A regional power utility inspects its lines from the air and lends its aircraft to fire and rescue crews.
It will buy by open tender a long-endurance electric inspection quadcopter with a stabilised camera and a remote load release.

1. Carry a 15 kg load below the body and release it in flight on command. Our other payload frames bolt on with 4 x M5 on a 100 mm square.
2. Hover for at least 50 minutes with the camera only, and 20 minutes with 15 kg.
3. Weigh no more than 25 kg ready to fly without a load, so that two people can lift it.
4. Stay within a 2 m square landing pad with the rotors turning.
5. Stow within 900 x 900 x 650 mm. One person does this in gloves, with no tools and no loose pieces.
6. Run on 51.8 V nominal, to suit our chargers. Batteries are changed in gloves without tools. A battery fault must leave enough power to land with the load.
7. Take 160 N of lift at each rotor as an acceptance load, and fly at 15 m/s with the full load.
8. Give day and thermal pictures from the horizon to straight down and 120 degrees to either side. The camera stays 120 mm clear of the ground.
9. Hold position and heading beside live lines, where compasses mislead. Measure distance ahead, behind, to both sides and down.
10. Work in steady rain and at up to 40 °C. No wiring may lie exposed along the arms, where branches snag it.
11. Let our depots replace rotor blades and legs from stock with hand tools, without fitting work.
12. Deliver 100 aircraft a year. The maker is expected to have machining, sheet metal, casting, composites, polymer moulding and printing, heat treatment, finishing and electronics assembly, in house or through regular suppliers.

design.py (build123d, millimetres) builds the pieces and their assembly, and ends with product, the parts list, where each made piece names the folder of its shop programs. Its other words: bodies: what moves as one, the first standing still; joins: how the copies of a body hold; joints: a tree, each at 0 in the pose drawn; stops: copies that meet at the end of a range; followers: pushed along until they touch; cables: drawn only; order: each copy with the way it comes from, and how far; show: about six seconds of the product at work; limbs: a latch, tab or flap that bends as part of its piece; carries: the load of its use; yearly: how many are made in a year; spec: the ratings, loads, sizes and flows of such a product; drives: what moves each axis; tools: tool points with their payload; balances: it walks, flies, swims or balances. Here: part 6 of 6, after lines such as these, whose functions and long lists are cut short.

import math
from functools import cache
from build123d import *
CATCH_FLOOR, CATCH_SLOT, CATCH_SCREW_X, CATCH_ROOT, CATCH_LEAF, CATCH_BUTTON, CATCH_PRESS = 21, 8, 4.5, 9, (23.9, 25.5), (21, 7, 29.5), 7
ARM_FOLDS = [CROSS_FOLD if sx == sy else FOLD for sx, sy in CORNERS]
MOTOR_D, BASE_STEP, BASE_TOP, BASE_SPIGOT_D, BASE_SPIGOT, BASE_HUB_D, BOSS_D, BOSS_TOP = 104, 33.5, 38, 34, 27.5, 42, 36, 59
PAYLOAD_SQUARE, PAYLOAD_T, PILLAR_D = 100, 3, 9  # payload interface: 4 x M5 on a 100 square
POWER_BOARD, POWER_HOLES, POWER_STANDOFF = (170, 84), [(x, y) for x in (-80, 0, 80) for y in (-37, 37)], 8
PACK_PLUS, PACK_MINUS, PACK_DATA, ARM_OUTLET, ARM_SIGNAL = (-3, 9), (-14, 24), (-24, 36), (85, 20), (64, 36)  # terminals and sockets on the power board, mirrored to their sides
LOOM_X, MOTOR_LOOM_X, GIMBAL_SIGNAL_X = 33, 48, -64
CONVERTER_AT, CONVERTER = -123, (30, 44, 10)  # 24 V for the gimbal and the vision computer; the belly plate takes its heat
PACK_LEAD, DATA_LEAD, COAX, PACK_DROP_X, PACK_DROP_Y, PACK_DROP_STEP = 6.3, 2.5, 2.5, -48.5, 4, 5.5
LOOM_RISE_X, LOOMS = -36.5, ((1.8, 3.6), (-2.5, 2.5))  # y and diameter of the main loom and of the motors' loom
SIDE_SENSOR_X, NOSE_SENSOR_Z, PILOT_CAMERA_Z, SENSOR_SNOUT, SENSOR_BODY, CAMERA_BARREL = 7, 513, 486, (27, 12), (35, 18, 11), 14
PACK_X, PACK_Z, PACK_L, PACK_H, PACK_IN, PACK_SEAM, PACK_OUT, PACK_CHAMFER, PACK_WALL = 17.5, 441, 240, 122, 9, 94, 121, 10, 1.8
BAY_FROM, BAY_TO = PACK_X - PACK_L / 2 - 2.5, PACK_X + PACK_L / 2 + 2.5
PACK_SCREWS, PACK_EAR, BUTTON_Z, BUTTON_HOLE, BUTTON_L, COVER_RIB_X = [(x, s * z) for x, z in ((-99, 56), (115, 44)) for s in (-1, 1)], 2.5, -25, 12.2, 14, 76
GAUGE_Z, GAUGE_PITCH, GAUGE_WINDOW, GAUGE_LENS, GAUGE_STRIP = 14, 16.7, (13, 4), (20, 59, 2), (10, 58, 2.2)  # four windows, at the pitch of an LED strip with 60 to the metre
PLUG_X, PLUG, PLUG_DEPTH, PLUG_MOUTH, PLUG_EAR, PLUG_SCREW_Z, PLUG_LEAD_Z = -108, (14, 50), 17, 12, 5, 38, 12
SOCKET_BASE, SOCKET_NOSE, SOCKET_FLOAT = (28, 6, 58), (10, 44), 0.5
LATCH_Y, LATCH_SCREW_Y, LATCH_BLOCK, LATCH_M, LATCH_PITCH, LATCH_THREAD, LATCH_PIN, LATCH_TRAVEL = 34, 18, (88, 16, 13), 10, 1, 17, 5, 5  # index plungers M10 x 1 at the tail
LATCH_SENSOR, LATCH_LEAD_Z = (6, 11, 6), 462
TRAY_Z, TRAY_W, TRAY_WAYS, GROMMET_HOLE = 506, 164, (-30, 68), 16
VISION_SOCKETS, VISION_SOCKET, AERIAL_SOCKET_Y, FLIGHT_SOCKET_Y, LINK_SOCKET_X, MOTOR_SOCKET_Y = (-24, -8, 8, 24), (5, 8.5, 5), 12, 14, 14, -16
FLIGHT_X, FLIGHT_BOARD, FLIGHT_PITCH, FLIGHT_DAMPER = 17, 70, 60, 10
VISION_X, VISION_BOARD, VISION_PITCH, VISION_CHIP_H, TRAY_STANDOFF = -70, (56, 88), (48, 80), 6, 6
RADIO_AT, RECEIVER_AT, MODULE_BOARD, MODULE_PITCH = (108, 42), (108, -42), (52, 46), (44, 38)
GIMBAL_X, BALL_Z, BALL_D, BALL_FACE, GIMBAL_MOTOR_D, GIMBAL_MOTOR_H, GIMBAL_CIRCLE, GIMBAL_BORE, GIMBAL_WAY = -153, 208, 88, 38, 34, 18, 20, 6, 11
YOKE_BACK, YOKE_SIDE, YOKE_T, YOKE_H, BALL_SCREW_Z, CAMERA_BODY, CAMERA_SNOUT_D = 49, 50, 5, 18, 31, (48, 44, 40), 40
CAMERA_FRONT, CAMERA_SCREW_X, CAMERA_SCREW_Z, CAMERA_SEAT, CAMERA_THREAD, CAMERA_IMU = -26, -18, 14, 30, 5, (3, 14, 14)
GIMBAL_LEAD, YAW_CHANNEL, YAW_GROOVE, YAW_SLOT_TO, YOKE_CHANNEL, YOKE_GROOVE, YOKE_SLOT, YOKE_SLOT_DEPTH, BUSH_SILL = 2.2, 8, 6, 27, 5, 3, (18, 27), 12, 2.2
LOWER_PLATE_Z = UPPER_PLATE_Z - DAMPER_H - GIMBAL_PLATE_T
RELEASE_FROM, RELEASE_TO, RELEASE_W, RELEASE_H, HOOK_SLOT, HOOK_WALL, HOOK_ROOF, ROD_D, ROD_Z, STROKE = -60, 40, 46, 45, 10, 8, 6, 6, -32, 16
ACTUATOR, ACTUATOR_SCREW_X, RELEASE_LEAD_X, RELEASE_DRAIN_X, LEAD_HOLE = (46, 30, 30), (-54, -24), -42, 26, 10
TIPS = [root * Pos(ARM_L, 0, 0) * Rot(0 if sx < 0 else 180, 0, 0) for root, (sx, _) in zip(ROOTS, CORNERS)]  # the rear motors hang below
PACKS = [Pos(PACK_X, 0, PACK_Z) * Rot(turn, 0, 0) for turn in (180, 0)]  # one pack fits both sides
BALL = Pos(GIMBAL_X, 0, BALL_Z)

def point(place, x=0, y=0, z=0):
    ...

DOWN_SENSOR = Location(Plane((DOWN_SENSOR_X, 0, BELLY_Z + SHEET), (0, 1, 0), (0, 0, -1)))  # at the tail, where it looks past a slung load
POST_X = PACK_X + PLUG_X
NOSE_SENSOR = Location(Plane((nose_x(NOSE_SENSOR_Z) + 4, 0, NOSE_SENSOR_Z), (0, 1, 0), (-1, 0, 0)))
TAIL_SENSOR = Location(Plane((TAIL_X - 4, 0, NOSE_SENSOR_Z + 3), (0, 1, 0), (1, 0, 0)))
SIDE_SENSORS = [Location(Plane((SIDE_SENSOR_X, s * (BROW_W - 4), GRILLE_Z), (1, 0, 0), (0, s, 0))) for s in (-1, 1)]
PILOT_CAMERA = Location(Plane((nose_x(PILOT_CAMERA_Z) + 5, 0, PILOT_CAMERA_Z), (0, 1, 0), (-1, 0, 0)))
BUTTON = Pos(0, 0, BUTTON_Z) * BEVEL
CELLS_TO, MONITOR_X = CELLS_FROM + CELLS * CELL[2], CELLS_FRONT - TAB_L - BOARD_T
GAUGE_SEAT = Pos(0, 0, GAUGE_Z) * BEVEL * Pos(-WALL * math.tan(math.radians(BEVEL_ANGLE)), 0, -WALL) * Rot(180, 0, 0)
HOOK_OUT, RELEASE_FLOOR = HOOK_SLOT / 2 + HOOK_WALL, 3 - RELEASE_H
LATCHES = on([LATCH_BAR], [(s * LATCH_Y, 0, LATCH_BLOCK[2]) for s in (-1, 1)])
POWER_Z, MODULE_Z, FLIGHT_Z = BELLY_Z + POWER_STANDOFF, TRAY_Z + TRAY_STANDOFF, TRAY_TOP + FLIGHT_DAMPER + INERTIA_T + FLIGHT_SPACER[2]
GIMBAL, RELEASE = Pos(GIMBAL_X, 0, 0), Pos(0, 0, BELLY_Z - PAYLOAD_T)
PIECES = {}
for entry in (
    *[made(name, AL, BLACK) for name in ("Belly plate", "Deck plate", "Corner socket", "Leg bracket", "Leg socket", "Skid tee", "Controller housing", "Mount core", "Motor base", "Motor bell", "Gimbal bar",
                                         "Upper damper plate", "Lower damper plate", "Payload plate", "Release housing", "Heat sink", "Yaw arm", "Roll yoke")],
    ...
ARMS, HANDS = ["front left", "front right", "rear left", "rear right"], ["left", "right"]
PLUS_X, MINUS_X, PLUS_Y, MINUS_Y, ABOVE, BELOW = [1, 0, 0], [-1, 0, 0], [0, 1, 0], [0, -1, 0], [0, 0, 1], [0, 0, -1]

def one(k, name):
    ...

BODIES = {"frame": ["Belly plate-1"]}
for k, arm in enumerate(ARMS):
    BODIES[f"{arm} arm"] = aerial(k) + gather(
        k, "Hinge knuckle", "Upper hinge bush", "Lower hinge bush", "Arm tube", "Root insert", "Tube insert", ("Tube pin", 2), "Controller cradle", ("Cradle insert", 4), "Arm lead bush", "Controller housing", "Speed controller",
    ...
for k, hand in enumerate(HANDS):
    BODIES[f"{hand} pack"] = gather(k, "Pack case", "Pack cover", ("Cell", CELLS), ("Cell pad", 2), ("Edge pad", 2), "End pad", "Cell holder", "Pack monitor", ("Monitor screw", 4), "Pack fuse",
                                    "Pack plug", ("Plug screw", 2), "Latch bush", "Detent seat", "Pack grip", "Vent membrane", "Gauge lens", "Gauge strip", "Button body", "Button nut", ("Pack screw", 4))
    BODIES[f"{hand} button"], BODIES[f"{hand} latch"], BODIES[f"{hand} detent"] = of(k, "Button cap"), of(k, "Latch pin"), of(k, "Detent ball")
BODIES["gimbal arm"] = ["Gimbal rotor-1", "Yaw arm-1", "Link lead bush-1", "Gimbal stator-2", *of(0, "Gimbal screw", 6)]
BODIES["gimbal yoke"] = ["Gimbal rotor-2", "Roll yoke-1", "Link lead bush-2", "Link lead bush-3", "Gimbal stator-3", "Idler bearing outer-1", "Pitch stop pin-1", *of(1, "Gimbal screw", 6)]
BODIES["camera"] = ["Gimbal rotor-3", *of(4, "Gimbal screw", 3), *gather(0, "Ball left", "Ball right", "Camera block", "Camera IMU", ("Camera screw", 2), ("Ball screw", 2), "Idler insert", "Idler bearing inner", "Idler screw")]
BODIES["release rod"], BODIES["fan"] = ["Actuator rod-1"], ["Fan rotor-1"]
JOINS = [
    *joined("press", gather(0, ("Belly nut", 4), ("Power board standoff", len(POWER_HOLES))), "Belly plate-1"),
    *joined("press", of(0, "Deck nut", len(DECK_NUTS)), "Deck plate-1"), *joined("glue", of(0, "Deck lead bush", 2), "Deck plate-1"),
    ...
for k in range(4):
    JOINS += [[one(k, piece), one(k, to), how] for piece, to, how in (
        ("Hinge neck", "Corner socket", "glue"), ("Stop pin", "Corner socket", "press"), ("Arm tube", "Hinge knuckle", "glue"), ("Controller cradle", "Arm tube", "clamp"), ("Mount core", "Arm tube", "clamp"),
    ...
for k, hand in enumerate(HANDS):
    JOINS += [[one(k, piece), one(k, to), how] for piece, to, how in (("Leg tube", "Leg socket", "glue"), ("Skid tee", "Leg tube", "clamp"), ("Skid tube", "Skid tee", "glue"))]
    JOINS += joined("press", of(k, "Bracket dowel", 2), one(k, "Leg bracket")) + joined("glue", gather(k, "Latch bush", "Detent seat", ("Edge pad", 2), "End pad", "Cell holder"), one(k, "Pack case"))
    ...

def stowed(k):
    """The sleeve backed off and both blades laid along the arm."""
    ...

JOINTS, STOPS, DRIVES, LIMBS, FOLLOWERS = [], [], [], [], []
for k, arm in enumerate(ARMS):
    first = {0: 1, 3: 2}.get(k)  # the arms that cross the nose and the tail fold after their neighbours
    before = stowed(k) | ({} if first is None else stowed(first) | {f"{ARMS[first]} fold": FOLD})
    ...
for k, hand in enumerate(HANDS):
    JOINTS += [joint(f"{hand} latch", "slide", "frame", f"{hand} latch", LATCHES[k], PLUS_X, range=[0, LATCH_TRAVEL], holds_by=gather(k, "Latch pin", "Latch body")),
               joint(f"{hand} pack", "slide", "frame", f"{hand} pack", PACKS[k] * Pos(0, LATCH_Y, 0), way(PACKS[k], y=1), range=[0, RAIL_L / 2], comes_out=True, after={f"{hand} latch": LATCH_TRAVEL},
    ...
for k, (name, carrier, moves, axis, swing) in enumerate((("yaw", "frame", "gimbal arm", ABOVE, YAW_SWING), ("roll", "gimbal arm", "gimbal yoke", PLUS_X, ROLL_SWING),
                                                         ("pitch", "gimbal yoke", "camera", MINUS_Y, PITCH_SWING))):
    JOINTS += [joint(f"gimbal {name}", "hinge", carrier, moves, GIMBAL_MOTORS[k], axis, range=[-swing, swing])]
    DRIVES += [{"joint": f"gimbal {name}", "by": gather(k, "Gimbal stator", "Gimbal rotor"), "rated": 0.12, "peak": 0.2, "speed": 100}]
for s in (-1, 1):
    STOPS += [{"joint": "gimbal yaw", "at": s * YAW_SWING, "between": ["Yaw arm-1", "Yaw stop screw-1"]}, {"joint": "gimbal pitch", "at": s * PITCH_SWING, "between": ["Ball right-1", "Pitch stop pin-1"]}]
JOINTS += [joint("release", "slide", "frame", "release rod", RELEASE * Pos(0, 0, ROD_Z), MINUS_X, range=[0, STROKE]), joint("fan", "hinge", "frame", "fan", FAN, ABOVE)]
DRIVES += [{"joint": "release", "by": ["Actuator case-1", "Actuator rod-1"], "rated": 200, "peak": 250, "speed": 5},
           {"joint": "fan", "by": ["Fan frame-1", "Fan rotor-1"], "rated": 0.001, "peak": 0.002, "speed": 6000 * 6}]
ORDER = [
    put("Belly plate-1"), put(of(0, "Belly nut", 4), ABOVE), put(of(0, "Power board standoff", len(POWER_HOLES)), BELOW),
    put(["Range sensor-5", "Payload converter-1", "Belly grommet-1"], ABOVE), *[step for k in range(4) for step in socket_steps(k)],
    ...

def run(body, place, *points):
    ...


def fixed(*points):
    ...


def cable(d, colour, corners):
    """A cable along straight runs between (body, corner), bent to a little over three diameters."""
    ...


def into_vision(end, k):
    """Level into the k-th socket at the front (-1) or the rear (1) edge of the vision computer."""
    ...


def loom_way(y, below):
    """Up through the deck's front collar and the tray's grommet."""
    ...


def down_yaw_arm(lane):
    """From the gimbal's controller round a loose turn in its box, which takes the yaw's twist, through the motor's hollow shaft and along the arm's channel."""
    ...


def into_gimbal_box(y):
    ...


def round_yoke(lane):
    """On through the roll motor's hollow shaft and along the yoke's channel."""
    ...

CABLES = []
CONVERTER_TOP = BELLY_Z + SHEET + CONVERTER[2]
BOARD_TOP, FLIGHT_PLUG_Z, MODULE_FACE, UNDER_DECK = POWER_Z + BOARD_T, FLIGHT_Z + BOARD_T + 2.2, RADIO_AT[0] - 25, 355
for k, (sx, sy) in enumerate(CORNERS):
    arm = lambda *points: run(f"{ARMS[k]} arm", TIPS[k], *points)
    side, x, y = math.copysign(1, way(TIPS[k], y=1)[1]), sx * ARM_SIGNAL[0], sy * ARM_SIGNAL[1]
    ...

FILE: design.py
for k, s in enumerate((-1, 1)):
    aft, pack = POST_X + SOCKET_BASE[0] / 2, lambda *points: run(f"{HANDS[k]} pack", PACKS[k], *points)
    lane, latch = s * PACK_DROP_Y, point(LATCHES[k], 0, LATCH_SENSOR[1], LATCH_SENSOR[2] / 2)
    for pole, colour, (x, y) in ((1, "red", PACK_PLUS), (-1, "black", PACK_MINUS)):
        drop, z = PACK_DROP_X + PACK_DROP_STEP * s * pole, PACK_Z + PLUG_LEAD_Z * s * pole
        CABLES += [cable(PACK_LEAD, colour, fixed((aft, lane, z), (drop, lane, z), (drop, lane, BOARD_TOP + 9.7), (x, s * y, BOARD_TOP + 9.7))),
                   cable(PACK_LEAD, colour, pack((PLUG_X + 2, PACK_IN + PLUG_DEPTH, pole * PLUG_LEAD_Z), (PLUG_X + 2, 42, pole * PLUG_LEAD_Z), (MONITOR_X - 4, 60, pole * 6)))]
    CABLES += [cable(DATA_LEAD, "grey", fixed((aft, lane, PACK_Z), (PACK_DROP_X, lane, PACK_Z), (PACK_DROP_X, lane, 360), (PACK_DROP_X, s * 16, 350), *[(PACK_DATA[0], s * PACK_DATA[1], z) for z in (350, BOARD_TOP + 4)])),
               cable(DATA_LEAD, "grey", pack((PLUG_X + 2, PACK_IN + PLUG_DEPTH, 0), (PLUG_X + 2, 42, 0), (MONITOR_X - 4, 56, 0))),
               cable(2, "white", fixed(latch, *[(x, s * y, LATCH_LEAD_Z) for x, y in ((latch[0], LATCH_Y), (latch[0] - 4, 1.5), (BAY_TO - 12, 1.5), (100, 6), (PACK_DROP_X, 6), (aft, PACK_DROP_Y))])),
               cable(2, "white", run(f"{HANDS[k]} pack", PACKS[k] * BUTTON, (0, 0, -BUTTON_L), (0, 0, -BUTTON_L - 4)) + pack((MONITOR_X - 7, 94, -7), (MONITOR_X, 88, -5))),
               cable(1.5, "white", run(f"{HANDS[k]} pack", PACKS[k] * GAUGE_SEAT, *[(0, -GAUGE_PITCH, GAUGE_LENS[2] + GAUGE_STRIP[2] + out) for out in (0, 6)]) + pack((MONITOR_X, 100, 4))),
               cable(2, "grey", run("frame", SIDE_SENSORS[k], (0, 0, -SENSOR_BODY[2])) + fixed((SIDE_SENSOR_X, s * FLIGHT_BOARD / 2, FLIGHT_PLUG_Z))),
               cable(3, "grey", fixed((MODULE_FACE, s * RADIO_AT[1], 515.5), (74, s * RADIO_AT[1], 515.5), (61, s * FLIGHT_SOCKET_Y, FLIGHT_PLUG_Z), (FLIGHT_X + FLIGHT_BOARD / 2, s * FLIGHT_SOCKET_Y, FLIGHT_PLUG_Z)))]
CABLES += [
    cable(LOOMS[0][1], "grey", fixed((LOOM_X, 0, BOARD_TOP + 4), (LOOM_X, 0, 348), *loom_way(LOOMS[0][0], 348), (FLIGHT_X - FLIGHT_BOARD / 2, 0, FLIGHT_PLUG_Z))),
    cable(LOOMS[1][1], "white", fixed((MOTOR_LOOM_X, 0, BOARD_TOP + 4), (MOTOR_LOOM_X, -3.5, 352), *loom_way(LOOMS[1][0], 352),
                                      (TRAY_WAYS[0] + 1, MOTOR_SOCKET_Y - 5, FLIGHT_PLUG_Z), (FLIGHT_X - FLIGHT_BOARD / 2, MOTOR_SOCKET_Y, FLIGHT_PLUG_Z))),
    cable(2.5, "red", fixed(*[(CONVERTER_AT - 8, 14, CONVERTER_TOP + up) for up in (0, 9)], *[(GIMBAL_X + 1, 0.6, z) for z in (UNDER_DECK, 420)], *into_vision(-1, 3))),
    cable(2.5, "blue", fixed(*into_vision(1, 3)[::-1], (-24, 46, 515), (72, 46, 515), (MODULE_FACE, 46, 516))),
    cable(2, "grey", fixed(*into_vision(1, 0)[::-1], (-24, -52, 515), (FLIGHT_X + LINK_SOCKET_X, -52, 515), (FLIGHT_X + LINK_SOCKET_X, -FLIGHT_BOARD / 2, FLIGHT_PLUG_Z))),
    cable(1.5, "red", fixed((VISION_X + 14, 14, 536), (VISION_X + 37, VISION_SOCKETS[2], 536), *into_vision(1, 2))),
    cable(2, "grey", run("frame", NOSE_SENSOR, (0, 0, -SENSOR_BODY[2]), (0, 0, -45)) + fixed(*into_vision(-1, 2))),
    cable(2, "blue", run("frame", PILOT_CAMERA, (0, 0, -12), (0, 0, -40)) + fixed(*into_vision(-1, 1))),
    cable(2, "grey", run("frame", TAIL_SENSOR, (0, 0, -SENSOR_BODY[2])) + fixed((100, 0, 516), (74, 0, 524), (60, 0, FLIGHT_PLUG_Z), (FLIGHT_X + FLIGHT_BOARD / 2, 0, FLIGHT_PLUG_Z))),
    cable(2, "blue", into_gimbal_box(3.2)[::-1] + fixed((GIMBAL_X - 1, 3.2, 420), *into_vision(-1, 0))),
    cable(3, "red", fixed((-POWER_BOARD[0] / 2, 0, BOARD_TOP + 2.6), (-92, 0, BOARD_TOP + 2.6), (-101, 0, CONVERTER_TOP - 2), (CONVERTER_AT + CONVERTER[0] / 2, 0, CONVERTER_TOP - 2))),
    cable(3, "red", fixed(*[(x, 0, CONVERTER_TOP - 2) for x in (CONVERTER_AT - CONVERTER[0] / 2, GIMBAL_X - 1)]) + into_gimbal_box(0)),
    cable(2, "grey", fixed((GIMBAL_SIGNAL_X, 0, BOARD_TOP + 4), (GIMBAL_SIGNAL_X, 0, 343), (GIMBAL_X - 1, -3.2, 343)) + into_gimbal_box(-3.2)),
    cable(GIMBAL_LEAD, "white", run("frame", GIMBAL, (-9, 4.1, 299), (0, 4.1, 299), (0, 4.1, LOWER_PLATE_Z))),
    cable(GIMBAL_LEAD, "white", down_yaw_arm(1) + run("gimbal arm", BALL, (78, 2.3, 3), (YOKE_BACK + YOKE_T + GIMBAL_MOTOR_H - 1, 2.3, 3))),
    cable(GIMBAL_LEAD, "white", down_yaw_arm(-1) + round_yoke(-1.15) + run("gimbal yoke", BALL, (3.3, -53.7, -1.15), (3.3, -YOKE_SIDE, -1.15))),
    cable(GIMBAL_LEAD, "black", down_yaw_arm(0) + round_yoke(1.15) + run("gimbal yoke", BALL, (0, -53.7, 1.15)) + run("camera", BALL, (0, -CAMERA_BODY[1] / 2, 1.15))),
    cable(1.2, "white", run("camera", BALL, *[(CAMERA_FRONT + CAMERA_BODY[0] + out, y, 0) for out, y in ((1.5, -CAMERA_IMU[1] / 2), (1.5, -12), (0, -16))])),
    cable(3, "red", fixed((RELEASE_LEAD_X, 0, POWER_Z - 4)) + run("frame", RELEASE, (RELEASE_LEAD_X, 0, RELEASE_FLOOR + ACTUATOR[2]))),
    cable(2, "grey", run("frame", DOWN_SENSOR, (0, 0, -SENSOR_BODY[2]), (0, 0, -20)) + fixed((100, 0, BOARD_TOP + 2.2), (POWER_BOARD[0] / 2, 0, BOARD_TOP + 2.2))),
]


def spin(turns):
    return {f"{arm} motor": 360 * turns for arm in ARMS} | {"fan": 720 * turns}


PAYLOAD_KG, HOOK = 15, point(RELEASE, z=ROD_Z)
product = {
    "name": "Long-endurance inspection quadcopter", "yearly": 100, "pieces": PIECES, "bodies": BODIES, "joins": JOINS, "joints": JOINTS, "stops": STOPS, "drives": DRIVES,
    "limbs": LIMBS, "followers": FOLLOWERS, "balances": True,
    "tools": [{"on": "Actuator rod-1", "at": HOOK, "payload_kg": PAYLOAD_KG}],
    "carries": [{"on": ["Actuator rod-1"], "newtons": 150}],
    "cables": CABLES, "order": ORDER,
    "show": [{"light": True, "seconds": 0.3},
             {"move": spin(2) | {"gimbal yaw": 80, "gimbal pitch": 35, "gimbal roll": 15}, "seconds": 1.2, "steady": True},
             {"move": spin(4) | {"gimbal yaw": -80, "gimbal pitch": 60, "gimbal roll": -15}, "seconds": 1.2, "steady": True},
             {"move": spin(6) | {"gimbal yaw": 0, "gimbal pitch": 90, "gimbal roll": 0, "release": STROKE}, "seconds": 1.2, "steady": True},
             {"move": {f"{arm} catch": CATCH_PRESS for arm in ARMS}, "seconds": 0.2},
             {"move": {name: value + 360 * 7 * name.endswith("motor") for k in range(4) for name, value in stowed(k).items()} | {"gimbal pitch": 0, "release": 0}, "seconds": 1},
             {"move": {f"{arm} fold": fold for arm, fold in zip(ARMS, ARM_FOLDS)} | {f"{arm} catch": 0 for arm in ARMS}, "seconds": 1.4}],
    "spec": {"grams": 19300, "volts": 51.8, "mates": [["Payload plate-1", f"holes {PAYLOAD_SQUARE}"]],
             "loads": [{"on": one(k, "Motor base"), "newtons": 160, "way": ABOVE, "at": point(TIPS[k], z=BASE_TOP)} for k in range(4)]},
}
